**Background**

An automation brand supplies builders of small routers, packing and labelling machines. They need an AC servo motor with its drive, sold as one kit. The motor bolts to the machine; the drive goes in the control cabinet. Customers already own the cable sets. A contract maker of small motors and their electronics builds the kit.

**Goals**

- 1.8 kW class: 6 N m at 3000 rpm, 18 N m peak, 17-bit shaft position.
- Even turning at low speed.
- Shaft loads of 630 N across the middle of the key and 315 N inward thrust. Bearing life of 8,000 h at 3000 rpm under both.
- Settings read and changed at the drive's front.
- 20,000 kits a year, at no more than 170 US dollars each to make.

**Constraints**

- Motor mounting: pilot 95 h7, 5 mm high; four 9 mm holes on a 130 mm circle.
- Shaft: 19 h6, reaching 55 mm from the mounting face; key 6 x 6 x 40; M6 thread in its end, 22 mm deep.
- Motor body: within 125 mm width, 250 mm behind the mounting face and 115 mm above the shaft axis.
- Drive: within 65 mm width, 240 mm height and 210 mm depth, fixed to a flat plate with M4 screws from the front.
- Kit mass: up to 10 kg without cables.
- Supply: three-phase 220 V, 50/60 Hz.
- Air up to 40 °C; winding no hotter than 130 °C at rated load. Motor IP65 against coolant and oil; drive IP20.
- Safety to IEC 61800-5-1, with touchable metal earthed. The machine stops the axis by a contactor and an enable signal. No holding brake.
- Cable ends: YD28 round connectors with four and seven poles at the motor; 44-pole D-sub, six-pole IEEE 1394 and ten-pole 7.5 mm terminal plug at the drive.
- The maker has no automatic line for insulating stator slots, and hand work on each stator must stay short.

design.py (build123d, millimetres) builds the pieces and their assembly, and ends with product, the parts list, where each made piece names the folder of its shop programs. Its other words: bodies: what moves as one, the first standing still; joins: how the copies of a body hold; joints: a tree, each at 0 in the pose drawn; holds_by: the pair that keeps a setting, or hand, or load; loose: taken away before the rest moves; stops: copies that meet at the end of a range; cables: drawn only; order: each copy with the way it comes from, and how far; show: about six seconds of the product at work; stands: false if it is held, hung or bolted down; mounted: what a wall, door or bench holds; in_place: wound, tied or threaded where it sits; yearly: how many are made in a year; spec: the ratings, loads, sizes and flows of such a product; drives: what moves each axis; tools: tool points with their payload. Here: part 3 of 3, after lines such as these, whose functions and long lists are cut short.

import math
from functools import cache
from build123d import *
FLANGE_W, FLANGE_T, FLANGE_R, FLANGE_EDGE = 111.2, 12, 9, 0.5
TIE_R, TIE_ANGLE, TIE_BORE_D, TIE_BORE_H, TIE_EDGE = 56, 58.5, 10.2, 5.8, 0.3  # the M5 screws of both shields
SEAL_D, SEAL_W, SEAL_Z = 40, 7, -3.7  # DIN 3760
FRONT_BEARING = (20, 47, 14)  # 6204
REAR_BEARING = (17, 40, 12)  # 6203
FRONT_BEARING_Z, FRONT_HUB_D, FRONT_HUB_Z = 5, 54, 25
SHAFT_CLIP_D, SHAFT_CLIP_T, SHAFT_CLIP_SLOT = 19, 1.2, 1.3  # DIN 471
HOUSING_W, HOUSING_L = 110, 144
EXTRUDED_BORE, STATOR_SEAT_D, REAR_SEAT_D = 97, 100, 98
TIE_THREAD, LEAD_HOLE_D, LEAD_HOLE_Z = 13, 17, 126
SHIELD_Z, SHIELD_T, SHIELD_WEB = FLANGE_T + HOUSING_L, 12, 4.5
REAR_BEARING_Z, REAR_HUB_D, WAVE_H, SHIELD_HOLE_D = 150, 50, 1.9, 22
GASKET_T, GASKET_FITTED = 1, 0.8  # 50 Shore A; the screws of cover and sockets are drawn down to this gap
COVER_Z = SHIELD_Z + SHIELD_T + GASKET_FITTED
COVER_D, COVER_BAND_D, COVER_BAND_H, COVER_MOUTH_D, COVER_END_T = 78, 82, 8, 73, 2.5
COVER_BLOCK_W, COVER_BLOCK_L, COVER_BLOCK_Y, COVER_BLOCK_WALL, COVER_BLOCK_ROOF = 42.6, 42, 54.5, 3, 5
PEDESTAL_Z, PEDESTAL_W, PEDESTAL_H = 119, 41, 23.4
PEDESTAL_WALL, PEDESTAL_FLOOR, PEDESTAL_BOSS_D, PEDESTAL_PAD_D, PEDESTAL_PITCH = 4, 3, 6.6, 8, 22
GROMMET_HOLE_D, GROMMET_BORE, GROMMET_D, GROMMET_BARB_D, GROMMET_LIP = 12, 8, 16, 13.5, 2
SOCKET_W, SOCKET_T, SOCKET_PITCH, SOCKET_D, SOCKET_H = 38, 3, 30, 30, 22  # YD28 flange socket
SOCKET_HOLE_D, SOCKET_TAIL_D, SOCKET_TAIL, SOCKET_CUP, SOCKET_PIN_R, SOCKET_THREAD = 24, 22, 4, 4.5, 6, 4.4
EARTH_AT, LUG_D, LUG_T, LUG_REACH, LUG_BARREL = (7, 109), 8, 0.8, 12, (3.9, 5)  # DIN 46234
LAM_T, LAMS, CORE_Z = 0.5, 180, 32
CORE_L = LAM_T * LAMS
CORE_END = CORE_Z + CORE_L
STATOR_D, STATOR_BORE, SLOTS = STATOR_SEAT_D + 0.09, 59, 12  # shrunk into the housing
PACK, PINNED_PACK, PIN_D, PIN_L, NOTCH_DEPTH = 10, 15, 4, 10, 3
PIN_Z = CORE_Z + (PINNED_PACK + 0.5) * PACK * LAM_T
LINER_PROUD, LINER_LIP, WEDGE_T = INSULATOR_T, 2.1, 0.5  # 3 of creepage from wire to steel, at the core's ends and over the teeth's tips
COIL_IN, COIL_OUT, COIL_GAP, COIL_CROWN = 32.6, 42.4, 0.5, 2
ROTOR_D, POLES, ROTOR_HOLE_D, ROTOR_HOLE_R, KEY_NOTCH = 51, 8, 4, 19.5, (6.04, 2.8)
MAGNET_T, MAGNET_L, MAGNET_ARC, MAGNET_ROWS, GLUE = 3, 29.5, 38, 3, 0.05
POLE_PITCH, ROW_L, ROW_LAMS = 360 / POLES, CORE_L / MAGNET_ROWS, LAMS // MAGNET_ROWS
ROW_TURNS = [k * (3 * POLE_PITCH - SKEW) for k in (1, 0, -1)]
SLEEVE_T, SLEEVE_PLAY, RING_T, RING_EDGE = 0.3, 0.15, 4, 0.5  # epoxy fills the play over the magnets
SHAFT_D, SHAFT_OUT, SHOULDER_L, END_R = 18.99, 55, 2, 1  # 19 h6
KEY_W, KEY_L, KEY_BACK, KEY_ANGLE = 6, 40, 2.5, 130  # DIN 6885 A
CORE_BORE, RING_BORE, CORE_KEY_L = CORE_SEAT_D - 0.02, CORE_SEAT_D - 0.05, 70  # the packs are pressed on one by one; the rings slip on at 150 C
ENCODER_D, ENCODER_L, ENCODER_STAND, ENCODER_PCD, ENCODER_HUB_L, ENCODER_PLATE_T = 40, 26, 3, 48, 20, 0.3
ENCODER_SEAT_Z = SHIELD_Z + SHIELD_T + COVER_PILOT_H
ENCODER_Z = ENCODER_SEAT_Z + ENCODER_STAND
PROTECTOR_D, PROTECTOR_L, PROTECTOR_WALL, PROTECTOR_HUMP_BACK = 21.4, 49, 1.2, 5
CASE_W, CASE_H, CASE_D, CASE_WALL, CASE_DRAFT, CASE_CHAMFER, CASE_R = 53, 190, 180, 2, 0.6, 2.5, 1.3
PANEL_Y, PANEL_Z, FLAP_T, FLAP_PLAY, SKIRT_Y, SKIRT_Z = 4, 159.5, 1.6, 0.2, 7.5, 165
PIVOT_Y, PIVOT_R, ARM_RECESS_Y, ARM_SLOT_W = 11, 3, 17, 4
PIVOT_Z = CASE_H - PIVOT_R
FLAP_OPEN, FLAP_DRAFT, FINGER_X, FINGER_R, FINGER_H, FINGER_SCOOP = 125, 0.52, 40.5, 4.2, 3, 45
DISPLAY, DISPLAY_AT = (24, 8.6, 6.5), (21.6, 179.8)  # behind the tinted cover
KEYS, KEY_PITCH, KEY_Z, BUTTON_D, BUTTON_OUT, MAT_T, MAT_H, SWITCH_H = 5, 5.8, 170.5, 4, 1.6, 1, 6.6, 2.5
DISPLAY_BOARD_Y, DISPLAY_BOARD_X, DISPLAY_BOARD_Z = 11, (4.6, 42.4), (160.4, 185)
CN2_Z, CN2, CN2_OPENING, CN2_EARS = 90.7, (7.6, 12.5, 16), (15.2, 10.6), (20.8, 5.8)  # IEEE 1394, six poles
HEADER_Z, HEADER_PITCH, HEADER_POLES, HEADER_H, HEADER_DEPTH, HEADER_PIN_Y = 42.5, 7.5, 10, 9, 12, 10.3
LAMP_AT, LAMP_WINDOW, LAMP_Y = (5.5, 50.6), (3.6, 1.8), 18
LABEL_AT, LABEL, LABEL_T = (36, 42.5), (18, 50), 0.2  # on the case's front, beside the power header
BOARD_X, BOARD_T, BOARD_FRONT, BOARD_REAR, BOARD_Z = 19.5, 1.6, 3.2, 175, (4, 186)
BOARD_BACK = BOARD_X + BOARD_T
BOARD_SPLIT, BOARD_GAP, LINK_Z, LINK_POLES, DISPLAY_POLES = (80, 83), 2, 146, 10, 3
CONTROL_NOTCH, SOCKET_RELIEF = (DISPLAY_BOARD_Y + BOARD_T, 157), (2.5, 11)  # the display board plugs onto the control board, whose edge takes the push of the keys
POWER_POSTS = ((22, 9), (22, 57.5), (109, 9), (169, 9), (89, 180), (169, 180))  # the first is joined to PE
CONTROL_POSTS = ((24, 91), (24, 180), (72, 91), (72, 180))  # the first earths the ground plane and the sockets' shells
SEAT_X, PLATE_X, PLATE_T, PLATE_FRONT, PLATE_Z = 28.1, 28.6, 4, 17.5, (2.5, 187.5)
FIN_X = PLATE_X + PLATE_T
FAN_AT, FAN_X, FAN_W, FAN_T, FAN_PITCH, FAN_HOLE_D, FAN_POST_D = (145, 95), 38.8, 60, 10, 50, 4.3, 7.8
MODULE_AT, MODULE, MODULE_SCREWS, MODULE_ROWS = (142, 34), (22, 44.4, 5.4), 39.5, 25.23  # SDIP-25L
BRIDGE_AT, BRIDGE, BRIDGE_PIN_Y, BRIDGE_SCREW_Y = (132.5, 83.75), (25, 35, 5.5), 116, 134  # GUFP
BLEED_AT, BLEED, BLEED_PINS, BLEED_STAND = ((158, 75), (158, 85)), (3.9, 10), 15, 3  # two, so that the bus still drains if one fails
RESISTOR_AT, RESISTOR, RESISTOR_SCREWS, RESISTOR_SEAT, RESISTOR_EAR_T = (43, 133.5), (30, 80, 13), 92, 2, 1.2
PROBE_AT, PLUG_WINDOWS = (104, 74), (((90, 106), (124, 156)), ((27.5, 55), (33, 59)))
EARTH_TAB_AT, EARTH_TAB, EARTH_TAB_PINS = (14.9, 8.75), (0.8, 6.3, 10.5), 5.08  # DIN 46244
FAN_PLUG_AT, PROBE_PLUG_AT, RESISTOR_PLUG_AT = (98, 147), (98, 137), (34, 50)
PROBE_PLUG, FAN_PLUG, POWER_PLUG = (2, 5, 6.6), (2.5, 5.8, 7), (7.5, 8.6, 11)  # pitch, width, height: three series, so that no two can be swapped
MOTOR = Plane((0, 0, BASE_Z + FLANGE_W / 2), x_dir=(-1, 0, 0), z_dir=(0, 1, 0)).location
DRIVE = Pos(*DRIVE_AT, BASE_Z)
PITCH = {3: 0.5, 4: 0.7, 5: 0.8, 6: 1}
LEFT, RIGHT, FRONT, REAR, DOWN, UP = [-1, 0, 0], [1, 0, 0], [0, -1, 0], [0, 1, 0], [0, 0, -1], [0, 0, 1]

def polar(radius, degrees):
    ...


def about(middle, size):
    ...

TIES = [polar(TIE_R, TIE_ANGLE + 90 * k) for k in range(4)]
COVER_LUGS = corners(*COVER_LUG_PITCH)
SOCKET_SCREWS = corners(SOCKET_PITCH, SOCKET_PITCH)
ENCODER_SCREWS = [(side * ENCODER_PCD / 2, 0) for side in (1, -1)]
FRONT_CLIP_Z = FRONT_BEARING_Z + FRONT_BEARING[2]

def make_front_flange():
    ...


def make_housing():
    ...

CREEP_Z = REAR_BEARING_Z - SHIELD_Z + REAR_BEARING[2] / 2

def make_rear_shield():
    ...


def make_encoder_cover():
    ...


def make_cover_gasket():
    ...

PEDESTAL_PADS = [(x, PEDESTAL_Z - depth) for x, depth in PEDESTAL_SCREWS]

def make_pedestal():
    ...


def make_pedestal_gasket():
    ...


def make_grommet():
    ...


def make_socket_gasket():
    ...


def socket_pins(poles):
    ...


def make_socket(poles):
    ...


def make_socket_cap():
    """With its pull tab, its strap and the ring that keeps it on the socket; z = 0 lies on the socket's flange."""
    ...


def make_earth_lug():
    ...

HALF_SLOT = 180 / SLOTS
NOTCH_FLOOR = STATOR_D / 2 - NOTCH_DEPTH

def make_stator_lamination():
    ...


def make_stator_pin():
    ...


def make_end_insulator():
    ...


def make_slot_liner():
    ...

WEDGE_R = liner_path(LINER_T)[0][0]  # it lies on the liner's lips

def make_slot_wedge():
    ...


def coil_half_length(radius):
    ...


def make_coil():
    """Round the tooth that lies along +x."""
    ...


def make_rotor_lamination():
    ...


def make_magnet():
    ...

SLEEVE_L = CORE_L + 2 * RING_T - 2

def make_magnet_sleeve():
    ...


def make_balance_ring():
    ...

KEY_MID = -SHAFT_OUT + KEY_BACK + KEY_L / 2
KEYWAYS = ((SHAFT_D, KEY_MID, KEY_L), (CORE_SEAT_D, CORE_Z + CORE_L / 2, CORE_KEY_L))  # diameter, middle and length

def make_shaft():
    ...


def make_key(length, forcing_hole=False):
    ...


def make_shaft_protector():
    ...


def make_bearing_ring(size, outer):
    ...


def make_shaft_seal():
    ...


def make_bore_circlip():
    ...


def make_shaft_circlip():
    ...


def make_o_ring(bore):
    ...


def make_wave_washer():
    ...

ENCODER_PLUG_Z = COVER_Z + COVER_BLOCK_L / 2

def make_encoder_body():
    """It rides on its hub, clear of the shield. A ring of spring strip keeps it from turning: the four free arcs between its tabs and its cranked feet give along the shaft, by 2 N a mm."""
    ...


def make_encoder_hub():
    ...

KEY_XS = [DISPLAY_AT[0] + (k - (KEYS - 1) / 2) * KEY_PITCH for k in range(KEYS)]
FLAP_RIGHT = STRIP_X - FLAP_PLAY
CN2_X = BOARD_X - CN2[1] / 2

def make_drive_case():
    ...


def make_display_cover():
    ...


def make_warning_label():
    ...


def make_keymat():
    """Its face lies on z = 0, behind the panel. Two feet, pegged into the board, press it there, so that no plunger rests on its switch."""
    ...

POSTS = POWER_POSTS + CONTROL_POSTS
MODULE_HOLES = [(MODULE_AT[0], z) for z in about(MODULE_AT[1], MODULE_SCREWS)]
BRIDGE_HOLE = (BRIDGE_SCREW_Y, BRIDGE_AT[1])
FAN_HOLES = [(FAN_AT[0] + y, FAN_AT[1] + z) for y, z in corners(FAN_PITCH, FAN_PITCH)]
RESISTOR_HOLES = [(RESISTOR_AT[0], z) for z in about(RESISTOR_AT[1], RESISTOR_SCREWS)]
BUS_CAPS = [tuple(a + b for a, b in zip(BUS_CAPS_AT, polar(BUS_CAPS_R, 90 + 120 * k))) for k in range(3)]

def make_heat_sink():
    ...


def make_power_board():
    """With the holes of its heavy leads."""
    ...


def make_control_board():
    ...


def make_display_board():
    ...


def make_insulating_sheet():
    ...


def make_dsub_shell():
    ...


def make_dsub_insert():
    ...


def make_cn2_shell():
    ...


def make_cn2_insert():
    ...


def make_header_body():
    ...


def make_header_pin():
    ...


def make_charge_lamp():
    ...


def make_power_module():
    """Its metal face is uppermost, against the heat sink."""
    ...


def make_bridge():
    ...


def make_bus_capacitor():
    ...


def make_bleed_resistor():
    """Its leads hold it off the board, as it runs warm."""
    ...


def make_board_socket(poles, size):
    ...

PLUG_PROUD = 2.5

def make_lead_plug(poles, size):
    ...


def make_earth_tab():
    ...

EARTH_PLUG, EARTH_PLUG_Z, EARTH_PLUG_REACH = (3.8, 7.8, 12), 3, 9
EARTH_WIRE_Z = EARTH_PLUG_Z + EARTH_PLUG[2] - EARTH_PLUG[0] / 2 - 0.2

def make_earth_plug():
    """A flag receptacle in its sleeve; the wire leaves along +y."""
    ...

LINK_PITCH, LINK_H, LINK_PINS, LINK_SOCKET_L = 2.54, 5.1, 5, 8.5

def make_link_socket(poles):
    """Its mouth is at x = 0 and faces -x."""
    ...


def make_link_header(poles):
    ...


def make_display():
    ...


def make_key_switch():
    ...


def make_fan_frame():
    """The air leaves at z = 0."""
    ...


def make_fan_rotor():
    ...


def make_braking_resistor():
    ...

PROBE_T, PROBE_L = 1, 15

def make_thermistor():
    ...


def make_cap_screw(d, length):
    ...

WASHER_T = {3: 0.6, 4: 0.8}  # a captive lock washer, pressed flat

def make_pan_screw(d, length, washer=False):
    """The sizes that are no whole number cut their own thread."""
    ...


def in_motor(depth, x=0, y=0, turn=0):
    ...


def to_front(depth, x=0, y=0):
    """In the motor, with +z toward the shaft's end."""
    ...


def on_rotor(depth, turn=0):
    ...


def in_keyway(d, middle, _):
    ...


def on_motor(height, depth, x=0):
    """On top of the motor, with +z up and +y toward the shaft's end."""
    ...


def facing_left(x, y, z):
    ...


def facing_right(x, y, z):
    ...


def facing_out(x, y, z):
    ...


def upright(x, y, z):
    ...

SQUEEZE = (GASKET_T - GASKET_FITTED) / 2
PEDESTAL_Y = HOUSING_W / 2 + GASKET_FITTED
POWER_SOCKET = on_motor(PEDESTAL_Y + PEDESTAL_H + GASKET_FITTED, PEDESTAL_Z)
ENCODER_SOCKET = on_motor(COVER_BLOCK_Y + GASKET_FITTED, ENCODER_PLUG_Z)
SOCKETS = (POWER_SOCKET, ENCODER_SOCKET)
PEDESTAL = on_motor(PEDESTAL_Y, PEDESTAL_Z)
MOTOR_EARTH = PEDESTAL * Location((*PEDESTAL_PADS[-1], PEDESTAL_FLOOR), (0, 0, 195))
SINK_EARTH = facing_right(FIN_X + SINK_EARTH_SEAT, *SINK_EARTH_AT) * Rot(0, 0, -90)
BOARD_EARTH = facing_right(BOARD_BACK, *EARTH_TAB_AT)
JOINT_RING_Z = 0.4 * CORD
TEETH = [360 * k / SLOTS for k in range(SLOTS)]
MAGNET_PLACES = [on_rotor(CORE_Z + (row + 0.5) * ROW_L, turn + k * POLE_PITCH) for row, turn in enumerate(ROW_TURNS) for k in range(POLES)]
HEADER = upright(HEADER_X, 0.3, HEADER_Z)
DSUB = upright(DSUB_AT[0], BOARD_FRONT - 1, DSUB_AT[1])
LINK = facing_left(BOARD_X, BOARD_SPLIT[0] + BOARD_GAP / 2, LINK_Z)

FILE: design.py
DISPLAY_LINK = facing_left(BOARD_X, CONTROL_NOTCH[0] + LINK_SOCKET_L, KEY_Z) * Rot(0, 0, 180)
FAN_SOCKET, PROBE_SOCKET, RESISTOR_SOCKET = (facing_right(BOARD_BACK, *at) for at in (FAN_PLUG_AT, PROBE_PLUG_AT, RESISTOR_PLUG_AT))
FAN = facing_right(FAN_X, *FAN_AT)

if __name__ == "__main__":
    stator_lamination, rotor_lamination, insulator = make_stator_lamination(), make_rotor_lamination(), make_end_insulator()
    liner, wedge, coil, magnet, ring = make_slot_liner(), make_slot_wedge(), make_coil(), make_magnet(), make_balance_ring()
    socket_gasket, socket_cap, header_pin = make_socket_gasket(), make_socket_cap(), make_header_pin()
    capacitor, bleed_resistor, key_switch = make_bus_capacitor(), make_bleed_resistor(), make_key_switch()
    tie_screw, cover_screw, short_screw = make_cap_screw(5, 16), make_cap_screw(4, 16), make_pan_screw(3, 6)
    pedestal_screw, socket_screw, earth_lug = make_pan_screw(4, 10, True), make_pan_screw(3, 8, True), make_earth_lug()
    board_screw, module_screw, fan_screw = make_pan_screw(3, 8), make_pan_screw(3, 12, True), make_pan_screw(3.5, 19)
    assembly = Compound(children=[
        in_motor(0) * make_front_flange(),  # Front flange-1
        in_motor(FLANGE_T) * make_housing(),  # Housing-1
        in_motor(SHIELD_Z) * make_rear_shield(),  # Rear shield-1
        in_motor(FLANGE_T + JOINT_RING_Z) * make_o_ring(STATOR_SEAT_D),  # Front O-ring-1
        in_motor(SHIELD_Z - JOINT_RING_Z) * make_o_ring(REAR_SEAT_D),  # Rear O-ring-1
        in_motor(COVER_Z) * make_encoder_cover(),  # Encoder cover-1
        in_motor(COVER_Z - GASKET_FITTED - SQUEEZE) * make_cover_gasket(),  # Cover gasket-1
        *[to_front(TIE_BORE_H, x, y) * tie_screw for x, y in TIES],  # Shield screw
        *[in_motor(SHIELD_Z + SHIELD_T - TIE_BORE_H, x, y) * tie_screw for x, y in TIES],  # Shield screw
        *[in_motor(COVER_Z + COVER_BAND_H, x, y) * cover_screw for x, y in COVER_LUGS],  # Cover screw
        PEDESTAL * make_pedestal(),  # Pedestal-1
        on_motor(PEDESTAL_Y, LEAD_HOLE_Z) * make_grommet(),  # Grommet-1
        on_motor(HOUSING_W / 2 - SQUEEZE, PEDESTAL_Z) * make_pedestal_gasket(),  # Pedestal gasket-1
        *[place * Pos(0, 0, -GASKET_FITTED - SQUEEZE) * socket_gasket for place in SOCKETS],  # Socket gasket
        POWER_SOCKET * make_socket(4),  # Power socket-1
        ENCODER_SOCKET * make_socket(7),  # Encoder socket-1
        *[place * Pos(0, 0, SOCKET_T) * socket_cap for place in SOCKETS],  # Socket cap
        *[place * Pos(x, y, SOCKET_T) * socket_screw for place in SOCKETS for x, y in SOCKET_SCREWS],  # Socket screw
        *[PEDESTAL * Pos(x, y, PEDESTAL_FLOOR) * pedestal_screw for x, y in PEDESTAL_PADS[:-1]],  # Pedestal screw
        *[place * earth_lug for place in (MOTOR_EARTH, SINK_EARTH)],  # Earth lug
        MOTOR_EARTH * Pos(0, 0, LUG_T) * pedestal_screw,  # Motor earth screw-1
        SINK_EARTH * Pos(0, 0, LUG_T) * make_pan_screw(4, 8, True),  # Drive earth screw-1
        *[in_motor(CORE_Z + k * LAM_T, turn=180 * (k // PACK - PINNED_PACK)) * stator_lamination for k in range(LAMS)],  # Stator lamination
        on_motor(NOTCH_FLOOR + 0.2, PIN_Z) * make_stator_pin(),  # Stator pin-1
        *[place * insulator for place in (to_front(CORE_Z), in_motor(CORE_END))],  # End insulator
        *[in_motor(CORE_Z - LINER_PROUD, turn=a + HALF_SLOT) * liner for a in TEETH],  # Slot liner
        *[in_motor(CORE_Z + CORE_L / 2, turn=a + HALF_SLOT) * Location((WEDGE_R, 0, 0), (0, 90, 0)) * wedge for a in TEETH],  # Slot wedge
        *[in_motor(CORE_Z + CORE_L / 2, turn=a) * coil for a in TEETH],  # Coil
        on_rotor(0) * make_shaft(),  # Shaft-1
        in_keyway(*KEYWAYS[0]) * make_key(KEY_L, True),  # Key-1
        in_keyway(*KEYWAYS[1]) * make_key(CORE_KEY_L),  # Core key-1
        on_rotor(-SHAFT_OUT - PROTECTOR_WALL) * make_shaft_protector(),  # Shaft protector-1
        *[on_rotor(CORE_Z + k * LAM_T, ROW_TURNS[k // ROW_LAMS]) * rotor_lamination for k in range(LAMS)],  # Rotor lamination
        *[place * magnet for place in MAGNET_PLACES],  # Magnet
        *[on_rotor(depth) * ring for depth in (CORE_Z - RING_T, CORE_END)],  # Balance ring
        on_rotor(CORE_Z + (CORE_L - SLEEVE_L) / 2) * make_magnet_sleeve(),  # Magnet sleeve-1
        in_motor(FRONT_BEARING_Z) * make_bearing_ring(FRONT_BEARING, True),  # Front bearing outer ring-1
        in_motor(FRONT_BEARING_Z) * make_bearing_ring(FRONT_BEARING, False),  # Front bearing inner ring-1
        in_motor(REAR_BEARING_Z) * make_bearing_ring(REAR_BEARING, True),  # Rear bearing outer ring-1
        in_motor(REAR_BEARING_Z) * make_bearing_ring(REAR_BEARING, False),  # Rear bearing inner ring-1
        in_motor(FRONT_CLIP_Z) * make_bore_circlip(),  # Bore circlip-1
        on_rotor(FRONT_BEARING_Z - SHAFT_CLIP_T) * make_shaft_circlip(),  # Shaft circlip-1
        in_motor(REAR_BEARING_Z + REAR_BEARING[2]) * make_wave_washer(),  # Wave washer-1
        in_motor(SHIELD_Z + CREEP_Z) * make_o_ring(REAR_BEARING[1]),  # Creep ring-1
        in_motor(SEAL_Z) * make_shaft_seal(),  # Shaft seal-1
        in_motor(ENCODER_SEAT_Z) * make_encoder_body(),  # Encoder body-1
        in_motor(ENCODER_Z) * make_encoder_hub(),  # Encoder hub-1
        in_motor(ENCODER_Z + ENCODER_HUB_L) * cover_screw,  # Hub screw-1
        *[in_motor(ENCODER_SEAT_Z + ENCODER_PLATE_T, x, y) * short_screw for x, y in ENCODER_SCREWS],  # Encoder screw
        DRIVE * make_drive_case(),  # Drive case-1
        DRIVE * make_display_cover(),  # Display cover-1
        facing_out(LABEL_AT[0], 0, LABEL_AT[1]) * make_warning_label(),  # Warning label-1
        DRIVE * make_heat_sink(),  # Heat sink-1
        facing_left(PLATE_X, 0, 0) * make_insulating_sheet(),  # Insulating sheet-1
        facing_left(BOARD_BACK, 0, 0) * make_power_board(),  # Power board-1
        facing_left(BOARD_BACK, 0, 0) * make_control_board(),  # Control board-1
        facing_out(0, DISPLAY_BOARD_Y + BOARD_T, 0) * make_display_board(),  # Display board-1
        *[facing_left(BOARD_X, y, z) * board_screw for y, z in POSTS],  # Board screw
        HEADER * make_header_body(),  # Power header-1
        *[HEADER * Pos((k - (HEADER_POLES - 1) / 2) * HEADER_PITCH, 0, -8.5) * header_pin for k in range(HEADER_POLES)],  # Header pin
        DSUB * make_dsub_shell(),  # Control socket shell-1
        DSUB * make_dsub_insert(),  # Control socket insert-1
        upright(CN2_X, -0.8, CN2_Z) * make_cn2_shell(),  # Feedback socket shell-1
        upright(CN2_X, -0.8, CN2_Z) * make_cn2_insert(),  # Feedback socket insert-1
        facing_left(BOARD_X, LAMP_Y, LAMP_AT[1]) * make_charge_lamp(),  # Charge lamp-1
        facing_right(BOARD_BACK, *MODULE_AT) * make_power_module(),  # Power module-1
        facing_right(BOARD_BACK, *BRIDGE_AT) * make_bridge(),  # Bridge rectifier-1
        *[facing_left(SEAT_X - MODULE[2], y, z) * module_screw for y, z in MODULE_HOLES],  # Module screw
        facing_left(SEAT_X - BRIDGE[2], *BRIDGE_HOLE) * module_screw,  # Module screw-3
        *[facing_right(BOARD_BACK, y, z) * capacitor for y, z in BUS_CAPS],  # Bus capacitor
        *[facing_left(BOARD_X, y, z) * bleed_resistor for y, z in BLEED_AT],  # Bleed resistor
        LINK * make_link_socket(LINK_POLES),  # Link socket-1
        LINK * make_link_header(LINK_POLES),  # Link header-1
        DISPLAY_LINK * make_link_socket(DISPLAY_POLES),  # Display socket-1
        DISPLAY_LINK * make_link_header(DISPLAY_POLES),  # Display header-1
        BOARD_EARTH * make_earth_tab(),  # Earth tab-1
        BOARD_EARTH * make_earth_plug(),  # Earth plug-1
        PROBE_SOCKET * make_board_socket(2, PROBE_PLUG),  # Two-pole socket-1
        PROBE_SOCKET * make_lead_plug(2, PROBE_PLUG),  # Two-pole plug-1
        FAN_SOCKET * make_board_socket(2, FAN_PLUG),  # Fan socket-1
        FAN_SOCKET * make_lead_plug(2, FAN_PLUG),  # Fan plug-1
        RESISTOR_SOCKET * make_board_socket(2, POWER_PLUG),  # Resistor socket-1
        RESISTOR_SOCKET * make_lead_plug(2, POWER_PLUG),  # Resistor plug-1
        facing_right(FIN_X + RESISTOR_SEAT, *RESISTOR_AT) * make_braking_resistor(),  # Braking resistor-1
        *[facing_right(FIN_X + RESISTOR_SEAT + RESISTOR_EAR_T, y, z) * short_screw for y, z in RESISTOR_HOLES],  # Sink screw
        facing_right(FIN_X + RESISTOR_SEAT, *PROBE_AT) * make_thermistor(),  # Thermistor-1
        facing_right(FIN_X + RESISTOR_SEAT + PROBE_T, *PROBE_AT) * short_screw,  # Sink screw-3
        FAN * make_fan_frame(),  # Fan frame-1
        FAN * make_fan_rotor(),  # Fan rotor-1
        *[facing_right(FAN_X + FAN_T, y, z) * fan_screw for y, z in FAN_HOLES],  # Fan screw
        facing_out(DISPLAY_AT[0], DISPLAY_BOARD_Y, DISPLAY_AT[1]) * make_display(),  # Display-1
        *[facing_out(x, DISPLAY_BOARD_Y, KEY_Z) * key_switch for x in KEY_XS],  # Key switch
        facing_out(DISPLAY_AT[0], PANEL_Y + CASE_WALL, KEY_Z) * make_keymat(),  # Keymat-1
    ])


# ================================================================ product
def point(place, x=0, y=0, z=0):
    return [round(v, 3) for v in (place * Pos(x, y, z)).position]


def way(place, x, y, z):
    return [round(v, 4) for v in ((place * Pos(x, y, z)).position - place.position).normalized()]


def lead(d, finish, place, *stations):
    """A cable through stations (point, direction) in the motor's or the drive's frame."""
    return {"d": d, "finish": finish, "through": [["frame", point(place, *at), way(place, *heading)] for at, heading in stations]}


def jumper(first, second, radius):
    """A sleeved wire behind the winding, from the coil at one angle to the coil at another."""
    crown, bend = CORE_Z + CORE_L / 2 + coil_half_length(radius), 6
    level, lean = crown + bend, math.degrees(bend / radius)
    arc = [first + lean + (second - first - 2 * lean) * k / 2 for k in range(3)]
    return lead(1.6, "yellow plastic", MOTOR, ((*polar(radius, first), crown), (0, 0, 1)), *round_about(radius, arc, level), ((*polar(radius, second), crown), (0, 0, -1)))

def phase_lead(colour, angle, x, slack, pin):
    """From a coil, in a loop of slack behind the winding, and through the grommet to its solder cup."""
    start, hole = polar(COIL_OUT - 1.5, angle), LEAD_HOLE_Z + 1.5
    under = (x, REAR_SEAT_D / 2 - 2.7)
    run = [b - a for a, b in zip(start, under)]
    return lead(2, f"{colour} plastic", MOTOR, ((*start, CORE_Z + CORE_L / 2 + coil_half_length(COIL_OUT - 1.5)), (0, 0, 1)), ((*[a + b / 2 for a, b in zip(start, run)], hole + slack), (*run, 0)),
                ((*under, hole + 7), (0, 0, -1)), ((x, PEDESTAL_Y - GROMMET_LIP, hole), (0, 1, 0)), ((x, PEDESTAL_Y + PEDESTAL_FLOOR + GROMMET_LIP, hole), (0, 1, 0)),
                ((pin[0], CUP_Y, PEDESTAL_Z - pin[1]), (pin[0] - x, 12, PEDESTAL_Z - pin[1] - hole)))


def round_about(radius, angles, level):
    """Stations on a circle about the frame's z axis, in the order of the angles."""
    turn = math.copysign(90, angles[1] - angles[0])
    return [((*polar(radius, a), level), (*polar(1, a + turn), 0)) for a in angles]


def earth_lead(d, lug, place, *stations):
    wire = lead(d, "green and yellow plastic", place, *stations)
    wire["through"].insert(0, ["frame", point(lug, *LUG_END), way(lug, *RIGHT)])
    return wire


def copies(name, count, first=1):
    return [f"{name}-{k}" for k in range(first, first + count)]


def put(names, heading, travel):
    return {"put": [names] if isinstance(names, str) else names, "from": heading, "travel": travel}


def made(folder, material, finish, **more):
    return {"folder": folder, "material": material, "finish": finish, **more}


def bought(name, material, finish, grams, **more):
    return {"bought": name, "material": material, "finish": finish, "grams": grams, **more}


def sems(d, length, washer):
    thread = {"male": True, "d": d, "pitch": PITCH[d], "from": [0, 0, 0], "to": [0, 0, WASHER_T[d] - length]}
    return bought(f"pan head screw M{d}x{length} with captive {washer} washer, DIN 6900", "steel", "zinc steel", round(d**3 / 50 + d**2 * length / 200, 1), threads=[thread])


CUP_Y = PEDESTAL_Y + PEDESTAL_H + GASKET_FITTED - SOCKET_TAIL - SOCKET_CUP
EARTH_PIN, W_PIN, V_PIN, U_PIN = socket_pins(4)
STATOR_STACK, ROTOR_STACK = copies("Stator lamination", LAMS), copies("Rotor lamination", LAMS)
ROTOR_PACKS = [copies("Rotor lamination", ROW_LAMS, 1 + row * ROW_LAMS) for row in range(MAGNET_ROWS)]
MAGNETS, COILS, LINERS, WEDGES = copies("Magnet", POLES * MAGNET_ROWS), copies("Coil", SLOTS), copies("Slot liner", SLOTS), copies("Slot wedge", SLOTS)
ON_POWER_BOARD = {"Power header-1": LEFT, "Charge lamp-1": LEFT, "Link socket-1": LEFT, "Power module-1": RIGHT, "Bridge rectifier-1": RIGHT, **{name: RIGHT for name in copies("Bus capacitor", len(BUS_CAPS))},
                  "Two-pole socket-1": RIGHT, "Fan socket-1": RIGHT, "Resistor socket-1": RIGHT, "Earth tab-1": RIGHT, **{name: LEFT for name in copies("Bleed resistor", len(BLEED_AT))}}
UNITS = {"Power header-1": copies("Header pin", HEADER_POLES), "Control socket insert-1": ["Control socket shell-1"], "Feedback socket shell-1": ["Feedback socket insert-1"]}
ON_CONTROL_BOARD = {"Control socket insert-1": LEFT, "Feedback socket shell-1": LEFT, "Link header-1": LEFT, "Display header-1": LEFT}
ON_DISPLAY_BOARD = {"Display-1": FRONT, **{name: FRONT for name in copies("Key switch", KEYS)}, "Display socket-1": REAR}
BOARDS = {"Power board-1": ON_POWER_BOARD, "Control board-1": ON_CONTROL_BOARD, "Display board-1": ON_DISPLAY_BOARD}
LUG_END = (LUG_REACH, 0, LUG_BARREL[0] / 2 + 0.1)
PROBE_TOP, FAN_TOP, POWER_TOP = (size[2] + PLUG_PROUD for size in (PROBE_PLUG, FAN_PLUG, POWER_PLUG))
LEAD_PLUGS = ("Two-pole", "Fan", "Resistor")
FRONT_BEARING_NAME, REAR_BEARING_NAME = (f"BEARING {size}-2Z C3, shielded, with polyurea grease for life" for size in (6204, 6203))
HEADER_NAME = "pluggable terminal header, 10 poles, 7.5 pitch, right angle, 630 V 16 A"
DSUB_NAME, CN2_NAME = "high-density D-sub socket, 44 poles, right angle, with jack posts", "IEEE 1394 socket, 6 poles, upright"
ENCODER_NAME, FAN_NAME = "rotary encoder 17 bit, 40 mm, blind hollow shaft 9, spring coupling, RS-485, 5 V 0.5 W", "axial fan with brushless motor, 60 x 60 x 10, 12 V 1.4 W, 4500 rpm, 27 m3/h"

product = {
    "name": "AC servo motor 110ST, 1.8 kW, with its 220 V drive",
    "yearly": 20000,
    "pieces": {
        "Front flange": made("front_flange", "aluminium A380", "aluminium", inside="black paint"),  # black all over but for its turned faces
        "Housing": made("housing", "aluminium 6063-T6", "black paint"),
        "Rear shield": made("rear_shield", "aluminium A380", "black paint"),
        "Encoder cover": made("encoder_cover", "aluminium A380", "black paint"),
        "Pedestal": made("pedestal", "aluminium A380", "black paint"),
        "Cover gasket": made("cover_gasket", "rubber NBR", "black rubber"),
        "Pedestal gasket": made("pedestal_gasket", "rubber NBR", "black rubber"),
        "Socket gasket": made("socket_gasket", "rubber NBR", "black rubber"),
        "Socket cap": made("socket_cap", "rubber EPDM", "black rubber"),
        "Stator lamination": made("stator_lamination", "electrical steel M400-50A", "grey steel"),
        "Rotor lamination": made("rotor_lamination", "electrical steel M400-50A", "grey steel"),
        "End insulator": made("end_insulator", "PA6-GF30 V0", "ivory plastic"),
        "Slot liner": made("slot_liner", "PET", "white plastic", flexible=True),
        "Slot wedge": made("slot_wedge", "PET", "white plastic", flexible=True),
        "Shaft": made("shaft", "steel C45", "bright steel"),
        "Balance ring": made("balance_ring", "aluminium 6061-T6", "aluminium"),
        "Magnet sleeve": made("magnet_sleeve", "stainless steel 304", "stainless steel"),
        "Shaft protector": made("shaft_protector", "LDPE", "#e8e8e8 plastic", flexible=True),
        "Drive case": made("drive_case", "PC-ABS V0", "#1e1e20 plastic"),
        "Display cover": made("display_cover", "PC", "#101412 plastic", flexible=True),  # tinted, so that the digits shine through; only its two arms and its catch spring
        "Keymat": made("keymat", "silicone", "dark grey rubber"),
        "Heat sink": made("heat_sink", "aluminium A380", "aluminium"),
        "Insulating sheet": made("insulating_sheet", "PC V0", "black plastic", flexible=True),
        "Power board": made("power_board", "FR4", "green"),
        "Control board": made("control_board", "FR4", "green"),
        "Display board": made("display_board", "FR4", "green"),
        "Coil": bought("enamelled copper wire 1.12, class F, 26 turns, 6 A", "copper", "copper", 54),
        "Magnet": bought("NdFeB arc magnet N38SH, R25.5 x 3 x 29.5, 38 degrees", "NdFeB", "nickel", 12),
        "Key": bought("parallel key DIN6885 A 6 x 6 x 40 with forcing hole, steel C45", "steel C45", "bright steel", 10.5),
        "Core key": bought("parallel key DIN6885 A 6 x 6 x 70, steel C45", "steel C45", "bright steel", 19),
        "Front bearing outer ring": {"bought": FRONT_BEARING_NAME, "material": "steel"},
        "Front bearing inner ring": {"bought": FRONT_BEARING_NAME, "material": "steel"},
        "Rear bearing outer ring": {"bought": REAR_BEARING_NAME, "material": "steel"},
        "Rear bearing inner ring": {"bought": REAR_BEARING_NAME, "material": "steel"},
        "Bore circlip": bought("bore circlip DIN 472 47 x 1.75, groove 49.5 x 1.85", "spring steel", "blackened spring steel", 6.5, flexible=True),
        "Shaft circlip": bought("shaft circlip DIN 471 20 x 1.2, groove 19 x 1.3", "spring steel", "blackened spring steel", 1.3, flexible=True),
        "Wave washer": bought("wave spring washer for bearing 6203, 39.6 x 33.2 x 0.5, 70 N", "spring steel", "bright steel", 1.4, flexible=True),
        "Creep ring": {"bought": "ORING 40x1.5"},
        "Front O-ring": {"bought": "ORING 100x1.5"},
        "Rear O-ring": {"bought": "ORING 98x1.5"},
        "Stator pin": bought("slotted spring pin ISO 8752 4 x 10, heavy duty", "spring steel", "blackened spring steel", 0.6),
        "Grommet": bought("push-in silicone grommet for a 12 mm hole in a 3 mm wall, 8 inside", "silicone", "black rubber", 0.7),
        "Shaft seal": bought("rotary shaft seal 20 x 40 x 7, type AS, nbr", "rubber", "black rubber", 12),
        "Encoder body": bought(ENCODER_NAME, "aluminium", "dark grey plastic", 60),
        "Encoder hub": bought(ENCODER_NAME, "stainless steel", "stainless steel", 20),
        "Power socket": bought("circular flange socket YD28, 4 poles, 500 V 25 A", "zinc", "black paint", 48),
        "Encoder socket": bought("circular flange socket YD28, 7 poles, 10 A", "zinc", "black paint", 46),
        "Earth lug": bought("crimp ring terminal DIN 46234 4-2.5", "copper", "tin", 0.7),
        "Shield screw": {"bought": "ISO4762 M5x16 with locking patch", "finish": "zinc steel"},
        "Cover screw": {"bought": "ISO4762 M4x16 with locking patch", "finish": "zinc steel"},
        "Hub screw": {"bought": "ISO4762 M4x16 with locking patch"},
        "Encoder screw": {"bought": "ISO7045 M3x6 with locking patch"},
        "Sink screw": {"bought": "ISO7045 M3x6"},
        "Board screw": {"bought": "ISO7045 M3x8"},
        "Fan screw": {"bought": "TAPPING 3.5x19"},
        "Module screw": sems(3, 12, "spring"),
        "Pedestal screw": sems(4, 10, "toothed"),
        "Socket screw": sems(3, 8, "toothed"),
        "Motor earth screw": sems(4, 10, "toothed"),
        "Drive earth screw": sems(4, 8, "toothed"),
        "Power header": bought(HEADER_NAME, "PA6", "#141416 plastic", 7),
        "Header pin": bought(HEADER_NAME, "brass", "tin", 0.05),
        "Control socket shell": bought(DSUB_NAME, "steel", "nickel", 7),
        "Control socket insert": bought(DSUB_NAME, "PBT", "black plastic", 9),
        "Feedback socket shell": bought(CN2_NAME, "brass", "nickel", 2),
        "Feedback socket insert": bought(CN2_NAME, "PBT", "black plastic", 0.7),
        "Charge lamp": bought("red neon glow lamp 3 mm in a right-angle holder, 1.5 mA", "PA6", "red plastic", 0.5),
        "Power module": bought("inverter power module STGIPS30C60-H, 600 V, 30 A, 60 A peak", "epoxy", "black plastic", 14),
        "Bridge rectifier": bought("three-phase bridge rectifier GUO40-08NO1, 800 V 40 A", "epoxy", "black plastic", 9),
        "Bus capacitor": bought("snap-in electrolytic capacitor 390 uF 400 V, 105 C, 2 A ripple, 35 x 25", "aluminium", "dark brown plastic", 36),
        "Bleed resistor": bought("metal film resistor 100 kilohm 2 W, 500 V, 3.9 x 10", "epoxy", "dark red plastic", 0.6),
        "Warning label": bought("self-adhesive polyester label 18 x 50, printed DANGER 400 V, WAIT 5 MINUTES AFTER SWITCHING OFF", "PET", "yellow plastic", 0.3, flexible=True),
        "Link socket": bought("right-angle pin socket 2 x 10, 2.54 pitch", "PBT", "black plastic", 1.7),
        "Link header": bought("right-angle pin header 2 x 10, 2.54 pitch", "PBT", "black plastic", 1.7),
        "Two-pole socket": bought("board socket PH, 2 poles, 2 A", "PA6", "white plastic", 0.2),
        "Two-pole plug": bought("keyed crimp plug PH, 2 poles, 2 A", "PA6", "white plastic", 0.12),
        "Fan socket": bought("board socket XH, 2 poles, 3 A", "PA6", "white plastic", 0.3),
        "Fan plug": bought("keyed crimp plug XH, 2 poles, 3 A", "PA6", "white plastic", 0.2),
        "Display socket": bought("pin socket 2 x 3, 2.54 pitch, surface mount", "PBT", "black plastic", 0.5),
        "Display header": bought("right-angle pin header 2 x 3, 2.54 pitch", "PBT", "black plastic", 0.5),
        "Earth tab": bought("quick-connect terminal tab for boards, DIN 46244 6.3 x 0.8, 20 A", "brass", "tin", 0.5),
        "Earth plug": bought("sleeved crimp flag plug 6.3 with latch, for 2.5 mm2, 20 A", "PA6", "yellow plastic", 0.9),
        "Resistor socket": bought("board socket, 2 poles, 7.5 pitch, 600 V 10 A", "PA6", "white plastic", 1),
        "Resistor plug": bought("keyed crimp plug, 2 poles, 7.5 pitch, 600 V 10 A", "PA6", "white plastic", 0.9),
        "Braking resistor": bought("aluminium-cased braking resistor 50 ohm 40 W", "aluminium", "aluminium", 70),
        "Thermistor": bought("ring-lug thermistor NTC 10k", "copper", "tin", 1),
        "Fan frame": bought(FAN_NAME, "PBT", "black plastic", 16),
        "Fan rotor": bought(FAN_NAME, "PBT", "dark grey plastic", 10),
        "Display": bought("LED display, 5 digits 0.2 inch, common anode, surface mount", "epoxy", "dark red plastic", 1.6),
        "Key switch": bought("tactile switch PTS810, 4.2 x 3.2 x 2.5, surface mount, 1.6 N", "PA6", "black plastic", 0.1),
    },
    "bodies": {
        "frame": ["Housing-1"],
        "rotor": ["Shaft-1", "Key-1", "Core key-1", *ROTOR_STACK, *MAGNETS, *copies("Balance ring", 2), "Magnet sleeve-1", "Front bearing inner ring-1", "Rear bearing inner ring-1", "Shaft circlip-1", "Encoder hub-1", "Hub screw-1"],
        "protector": ["Shaft protector-1"],
        "cover": ["Display cover-1"],
        "fan": ["Fan rotor-1"],
    },
    "joins": [
        *[[a, b, "glue"] for stack in (STATOR_STACK, *ROTOR_PACKS) for a, b in zip(stack, stack[1:])],  # self-bonding varnish
        *[[name, "Housing-1", "press"] for name in (*STATOR_STACK, "Stator pin-1")],
        [STATOR_STACK[-1], "Housing-1", "glue"],  # the retaining compound, which wets the whole seat
        ["End insulator-1", STATOR_STACK[0], "glue"], ["End insulator-2", STATOR_STACK[-1], "glue"],  # the winding's varnish bonds these and the next three
        *[[name, "End insulator-1", "glue"] for name in LINERS + COILS],
        *[[name, liner_name, "glue"] for name, liner_name in zip(WEDGES, LINERS)],
        *[[name, ROTOR_PACKS[k // POLES][ROW_LAMS // 2], "glue"] for k, name in enumerate(MAGNETS)],
        *[[name, "Shaft-1", "press"] for name in (*ROTOR_STACK, *copies("Balance ring", 2), "Key-1", "Core key-1", "Front bearing inner ring-1", "Rear bearing inner ring-1")],
        *[["Magnet sleeve-1", name, "glue"] for name in (*copies("Balance ring", 2), *MAGNETS)],
        ["Shaft seal-1", "Front flange-1", "press"],
        ["Creep ring-1", "Rear bearing outer ring-1", "press"],  # the rubber grips it, and lets it slide under the wave washer
        ["Socket cap-1", "Power socket-1", "press"], ["Socket cap-2", "Encoder socket-1", "press"],  # they pull off by hand and hang on their straps
        ["Grommet-1", "Pedestal-1", "snap"], ["Drive case-1", "Heat sink-1", "snap"],
        ["Insulating sheet-1", "Heat sink-1", "glue"], ["Warning label-1", "Drive case-1", "glue"],  # self-adhesive
        *[[name, board, "solder"] for board, parts in BOARDS.items() for name in parts],  # a bead of silicone steadies each bus capacitor too
        # The plugs hold by their contacts and friction locks, and pull out by hand
        *[[f"{kind} plug-1", f"{kind} socket-1", "press"] for kind in LEAD_PLUGS],
        ["Earth plug-1", "Earth tab-1", "press"], ["Display socket-1", "Display header-1", "press"],
        ["Keymat-1", "Display board-1", "press"],
    ],
    "joints": [
        {"name": "shaft", "type": "hinge", "on": "frame", "moves": "rotor", "at": point(MOTOR, z=FRONT_BEARING_Z + FRONT_BEARING[2] / 2), "axis": FRONT},
        {"name": "protector", "type": "slide", "on": "rotor", "moves": "protector", "at": point(MOTOR, z=-SHAFT_OUT), "axis": FRONT, "range": [0, 70], "loose": True, "holds_by": ["Shaft protector-1", "Shaft-1"]},
        {"name": "cover", "type": "hinge", "on": "frame", "moves": "cover", "at": point(DRIVE, FLAP_RIGHT / 2, PIVOT_Y, PIVOT_Z), "axis": LEFT, "range": [0, FLAP_OPEN], "holds_by": ["Display cover-1", "Drive case-1"]},
        {"name": "fan", "type": "hinge", "on": "frame", "moves": "fan", "at": point(FAN, z=FAN_T / 2), "axis": RIGHT},
    ],
    "stops": [{"joint": "cover", "at": at, "between": ["Display cover-1", "Drive case-1"]} for at in (0, FLAP_OPEN)],
    "drives": [
        {"joint": "shaft", "by": ["Coil-1", "Magnet-1"], "rated": 6, "peak": 18, "speed": 18000},
        {"joint": "fan", "by": ["Fan frame-1", "Fan rotor-1"], "rated": 0.001, "peak": 0.002, "speed": 27000},
    ],
    "tools": [{"on": "Shaft-1", "at": point(MOTOR, z=KEY_MID), "payload_kg": 64}],
    # Rails: L1 to L3, 220 V, 8 A, from the machine's breaker and contactor to the power header.
    #   Bus, 310 V, 6 A (18 A peak), from the bridge through the 16 A fuse and the precharge relay; it feeds the power module and the brake chopper.
    #     Its three capacitors share 6.9 A of ripple, 2.3 A each. Two bleed resistors drain them from 400 to 60 V in 111 s.
    #   12 V, 0.58 A, safe side, from a flyback module on the bus. It gives 0.42 A: fan 0.12, relay 0.03, the optocouplers' 3.3 V 0.01, the 15 V converter 0.08,
    #     and the control board 0.18, whose step-down converter makes 5 V of it, and from that 3.3 V.
    #   15 V, 0.068 A, live side, from the 12 V through an isolated converter: gate drivers, and 3.3 V for the amplifiers, comparators, sampling processor and optocouplers.
    # Protection: 18 N m takes a crest of 27 A; the shunts read to 35 A, and at 43 A in any leg a comparator shuts the module down, which bears 60 A.
    #   Nine optocouplers cross the barrier: six gate signals and the chopper's one way; the fault line, and the currents and bus voltage as serial data, the other.
    #   With the processor in reset, unplugged or without supply, the inverter and the chopper are off.
    # Motor: power module, header U V W PE, the machine's cable, power socket 2 3 4 1, and the four leads below (1 mm2, class F), each long enough to solder with the socket lifted.
    # Encoder: 5 V and RS-485 from the control board, CN2, the machine's cable, encoder socket, and its lead below.
    # CN1: pulse and direction, +-10 V command, eight inputs, four outputs of 50 mA, A, B and Z line drivers, RS-485.
    # Fan: transistor on the power board. Thermistor: analogue input.
    # Braking resistor: the chopper holds the bus under 370 V, through the link from B2 to B3 in the machine's plug.
    #   The processor limits braking to 2738 W, and shuts the inverter down at 385 V.
    # Earth: PE, by a tab beside it and a latching plug, to a screw of its own in the heat sink, and pin 1 of the power socket to one in the housing; toothed washers carry it on to the pedestal and that socket.
    # Stop: the machine's stop button opens its contactor and the enable input on CN1. The motor has no brake.
    # The jumpers and the leads' roots are laced to the coils' ends and varnished with them; bridge and power module lie on heat paste
    "cables": [
        phase_lead("red", 56, 2.4, 19, U_PIN), phase_lead("yellow", 103, 0, 13.5, V_PIN), phase_lead("blue", 117, -2.4, 17.5, W_PIN),
        earth_lead(2, MOTOR_EARTH, PEDESTAL, *round_about(12.5, (195, 280, 370), 10.5), ((*EARTH_PIN, CUP_Y - PEDESTAL_Y), (-1, -0.5, 0.7))),
        earth_lead(2.4, SINK_EARTH, DRIVE, ((FIN_X + 5, PLATE_FRONT, HEADER_Z), (0, -0.4, -1)), ((BOARD_BACK + EARTH_WIRE_Z, EARTH_TAB_AT[0], EARTH_TAB_AT[1] + EARTH_PLUG_REACH), DOWN)),
        *[jumper(60 + 30 * phase + 90 * k + 3, 60 + 30 * phase + 90 * (k + 1) - 3, COIL_IN + 2 + 3 * phase) for phase in range(3) for k in range(3)],  # four coils in series
        jumper(333, 358, COIL_IN + 2), jumper(2, 27, COIL_IN + 5),  # star point
        lead(4, "grey plastic", MOTOR, ((6.5, ENCODER_D / 2 + 2.5, ENCODER_PLUG_Z), RIGHT), *round_about(ENCODER_D / 2 + 8, (0, -75, -150, -225), ENCODER_PLUG_Z),
             ((0, COVER_BLOCK_Y + GASKET_FITTED - SOCKET_TAIL - SOCKET_CUP, ENCODER_PLUG_Z), (0, 1, 0))),
        *[lead(1.2, colour, DRIVE, ((FAN_X + 1, FAN_AT[0] - FAN_W / 2, FAN_AT[1] + dz), (0, -1, 0)), ((FAN_X + 1, FAN_PLUG_AT[0] + 9 + dz, FAN_AT[1] + 20), (0, 0, 1)),
               ((FAN_X - 1, FAN_PLUG_AT[0] + 3 + dz, FAN_PLUG_AT[1] - 7), (-0.5, -0.4, 1)), ((BOARD_BACK + FAN_TOP, FAN_PLUG_AT[0], FAN_PLUG_AT[1] - dz), (-1, 0, 0)))
          for colour, dz in (("red plastic", 1), ("black plastic", -1))],
        *[lead(1, "black plastic", DRIVE, ((FIN_X + RESISTOR_SEAT + 2, PROBE_AT[0] + dz, PROBE_AT[1] + PROBE_L), (0, 0, 1)), ((FIN_X + 5, PROBE_PLUG_AT[0] + dz, PROBE_PLUG_AT[1] - 8), (0, 0, 1)),
               ((BOARD_BACK + PROBE_TOP, PROBE_PLUG_AT[0], PROBE_PLUG_AT[1] + dz), (-1, 0, 0))) for dz in (1, -1)],
        *[lead(2, "white plastic", DRIVE, ((FIN_X + RESISTOR_SEAT + 8 + dz / 2, RESISTOR_PLUG_AT[0], RESISTOR_AT[1] - RESISTOR[1] / 2), (0, 0, -1)), ((FIN_X + 12 + dz / 2, RESISTOR_PLUG_AT[0], RESISTOR_PLUG_AT[1] + 12), (0, 0, -1)),
               ((BOARD_BACK + POWER_TOP, RESISTOR_PLUG_AT[0], RESISTOR_PLUG_AT[1] - dz), (-1, 0, 0))) for dz in about(0, POWER_PLUG[0])],
    ],
    "order": [
        {"group": "stator", "steps": [
            {"put": [STATOR_STACK[0]]}, *[put(name, REAR, 2) for name in STATOR_STACK[1:]],
            put("End insulator-1", FRONT, 12), put("End insulator-2", REAR, 12), put(LINERS, FRONT, 110),
            {"put": COILS, "in_place": "wound"}, put(WEDGES, FRONT, 110)]},
        *[{"group": f"rotor pack {row}", "steps": [{"put": [pack[0]]}, *[put(name, REAR, 2) for name in pack[1:]]]} for row, pack in enumerate(ROTOR_PACKS, 1)],
        {"group": "rotor", "steps": [
            {"put": ["Shaft-1"]}, put("Balance ring-2", FRONT, 185), put("Core key-1", way(on_rotor(0), 1, 0, 0), 10),
            *[put(f"@rotor pack {row}", FRONT, SHAFT_OUT + CORE_Z + row * ROW_L + 3) for row in range(MAGNET_ROWS, 0, -1)], put("Balance ring-1", FRONT, 90),
            *[put(name, way(place, 1, 0, 0), 10) for name, place in zip(MAGNETS, MAGNET_PLACES)],
            put("Magnet sleeve-1", FRONT, 185), put(["Rear bearing inner ring-1", "Rear bearing outer ring-1"], REAR, 40)]},
        {"group": "drive end", "steps": [
            {"put": ["Front flange-1"]}, put(["Front bearing outer ring-1", "Front bearing inner ring-1"], REAR, 25), put("Bore circlip-1", REAR, 10), put("Front O-ring-1", REAR, 20),
            put("@rotor", REAR, 85), put("Shaft circlip-1", FRONT, 65), put("Shaft seal-1", FRONT, 65)]},
        {"group": "rear end", "steps": [{"put": ["Rear shield-1"]}, put("Wave washer-1", FRONT, 20), put("Creep ring-1", FRONT, 15), put("Rear O-ring-1", FRONT, 12)]},
        {"group": "pedestal", "steps": [{"put": ["Pedestal-1"]}, put("Grommet-1", UP, 25)]},
        *[{"group": board[:-2].lower(), "steps": [{"put": [board]}, *[put([name, *UNITS.get(name, [])], heading, 35) for name, heading in parts.items()]]} for board, parts in BOARDS.items()],
        {"group": "drive", "steps": [
            {"put": ["Heat sink-1"]}, put("Insulating sheet-1", LEFT, 35),
            put(["Braking resistor-1", "Thermistor-1"], RIGHT, 25), put(copies("Sink screw", 3), RIGHT, 30),
            put(["Fan frame-1", "Fan rotor-1"], RIGHT, 20), put(copies("Fan screw", 4), RIGHT, 25),
            put("@power board", LEFT, 55), put(copies("Module screw", 3), LEFT, 35), put(copies("Board screw", len(POWER_POSTS)), LEFT, 30),
            {"put": ["@control board"], "path": [[0, -7, 0], [-30, 0, 0]]}, put(copies("Board screw", len(CONTROL_POSTS), len(POWER_POSTS) + 1), LEFT, 30),
            put("Earth lug-2", RIGHT, 20), put("Drive earth screw-1", RIGHT, 25), put([f"{kind} plug-1" for kind in (*LEAD_PLUGS, "Earth")], RIGHT, 35),
            put("@display board", FRONT, 25), put("Keymat-1", FRONT, 15), put("Drive case-1", FRONT, 195), put("Warning label-1", FRONT, 20), put("Display cover-1", FRONT, 20)]},
        {"put": ["Housing-1"]},
        put("@stator", FRONT, 130), put("Stator pin-1", UP, 12),
        put("Pedestal gasket-1", UP, 10), put("@pedestal", UP, 15), put("Earth lug-1", UP, 25), put([*copies("Pedestal screw", 2), "Motor earth screw-1"], UP, 35),
        put("Socket gasket-1", UP, 10), put("Power socket-1", UP, 15), put(copies("Socket screw", 4), UP, 30),
        put("@drive end", FRONT, 180), put(copies("Shield screw", 4), FRONT, 25),
        put("@rear end", REAR, 45), put(copies("Shield screw", 4, 5), REAR, 25),
        put(["Encoder body-1", "Encoder hub-1"], REAR, 25), put("Hub screw-1", REAR, 30), put(copies("Encoder screw", 2), REAR, 35),
        put("Cover gasket-1", REAR, 40), put("Encoder cover-1", REAR, 45), put(copies("Cover screw", 4), REAR, 60),
        put("Socket gasket-2", UP, 10), put("Encoder socket-1", UP, 15), put(copies("Socket screw", 4, 5), UP, 30), put(copies("Socket cap", 2), UP, 25),
        put("Key-1", way(on_rotor(0), 1, 0, 0), 10), put("Shaft protector-1", FRONT, 55),
        put("@drive", LEFT, 60),
    ],
    "show": [
        {"move": {"protector": 70, "cover": 110}, "seconds": 1},
        {"move": {"shaft": 90, "fan": 720}, "seconds": 0.8},
        {"move": {"shaft": -90, "fan": 1440}, "seconds": 0.8},
        {"move": {"shaft": 1440, "fan": 3600}, "seconds": 2.4, "steady": True},
        {"move": {"cover": 0}, "seconds": 1},
    ],
    "stands": False,  # the motor is bolted on by its flange, and the drive hangs in a cabinet by its tabs
    "mounted": ["Front flange-1", "Heat sink-1"],
    "spec": {
        "grams": 8600,
        "volts": 220, "watts": 2100,  # taken in for 1800 at the shaft
        "mates": [["Front flange-1", "PCD 130"]],
        "loads": [{"on": "Shaft-1", "newtons": 630, "way": [0, 0, -1], "at": point(MOTOR, z=KEY_MID)}, {"on": "Shaft-1", "newtons": 315, "way": REAR, "at": point(MOTOR, z=-SHAFT_OUT)},
                  {"joint": "shaft", "newton_metres": 18}],
    },
}
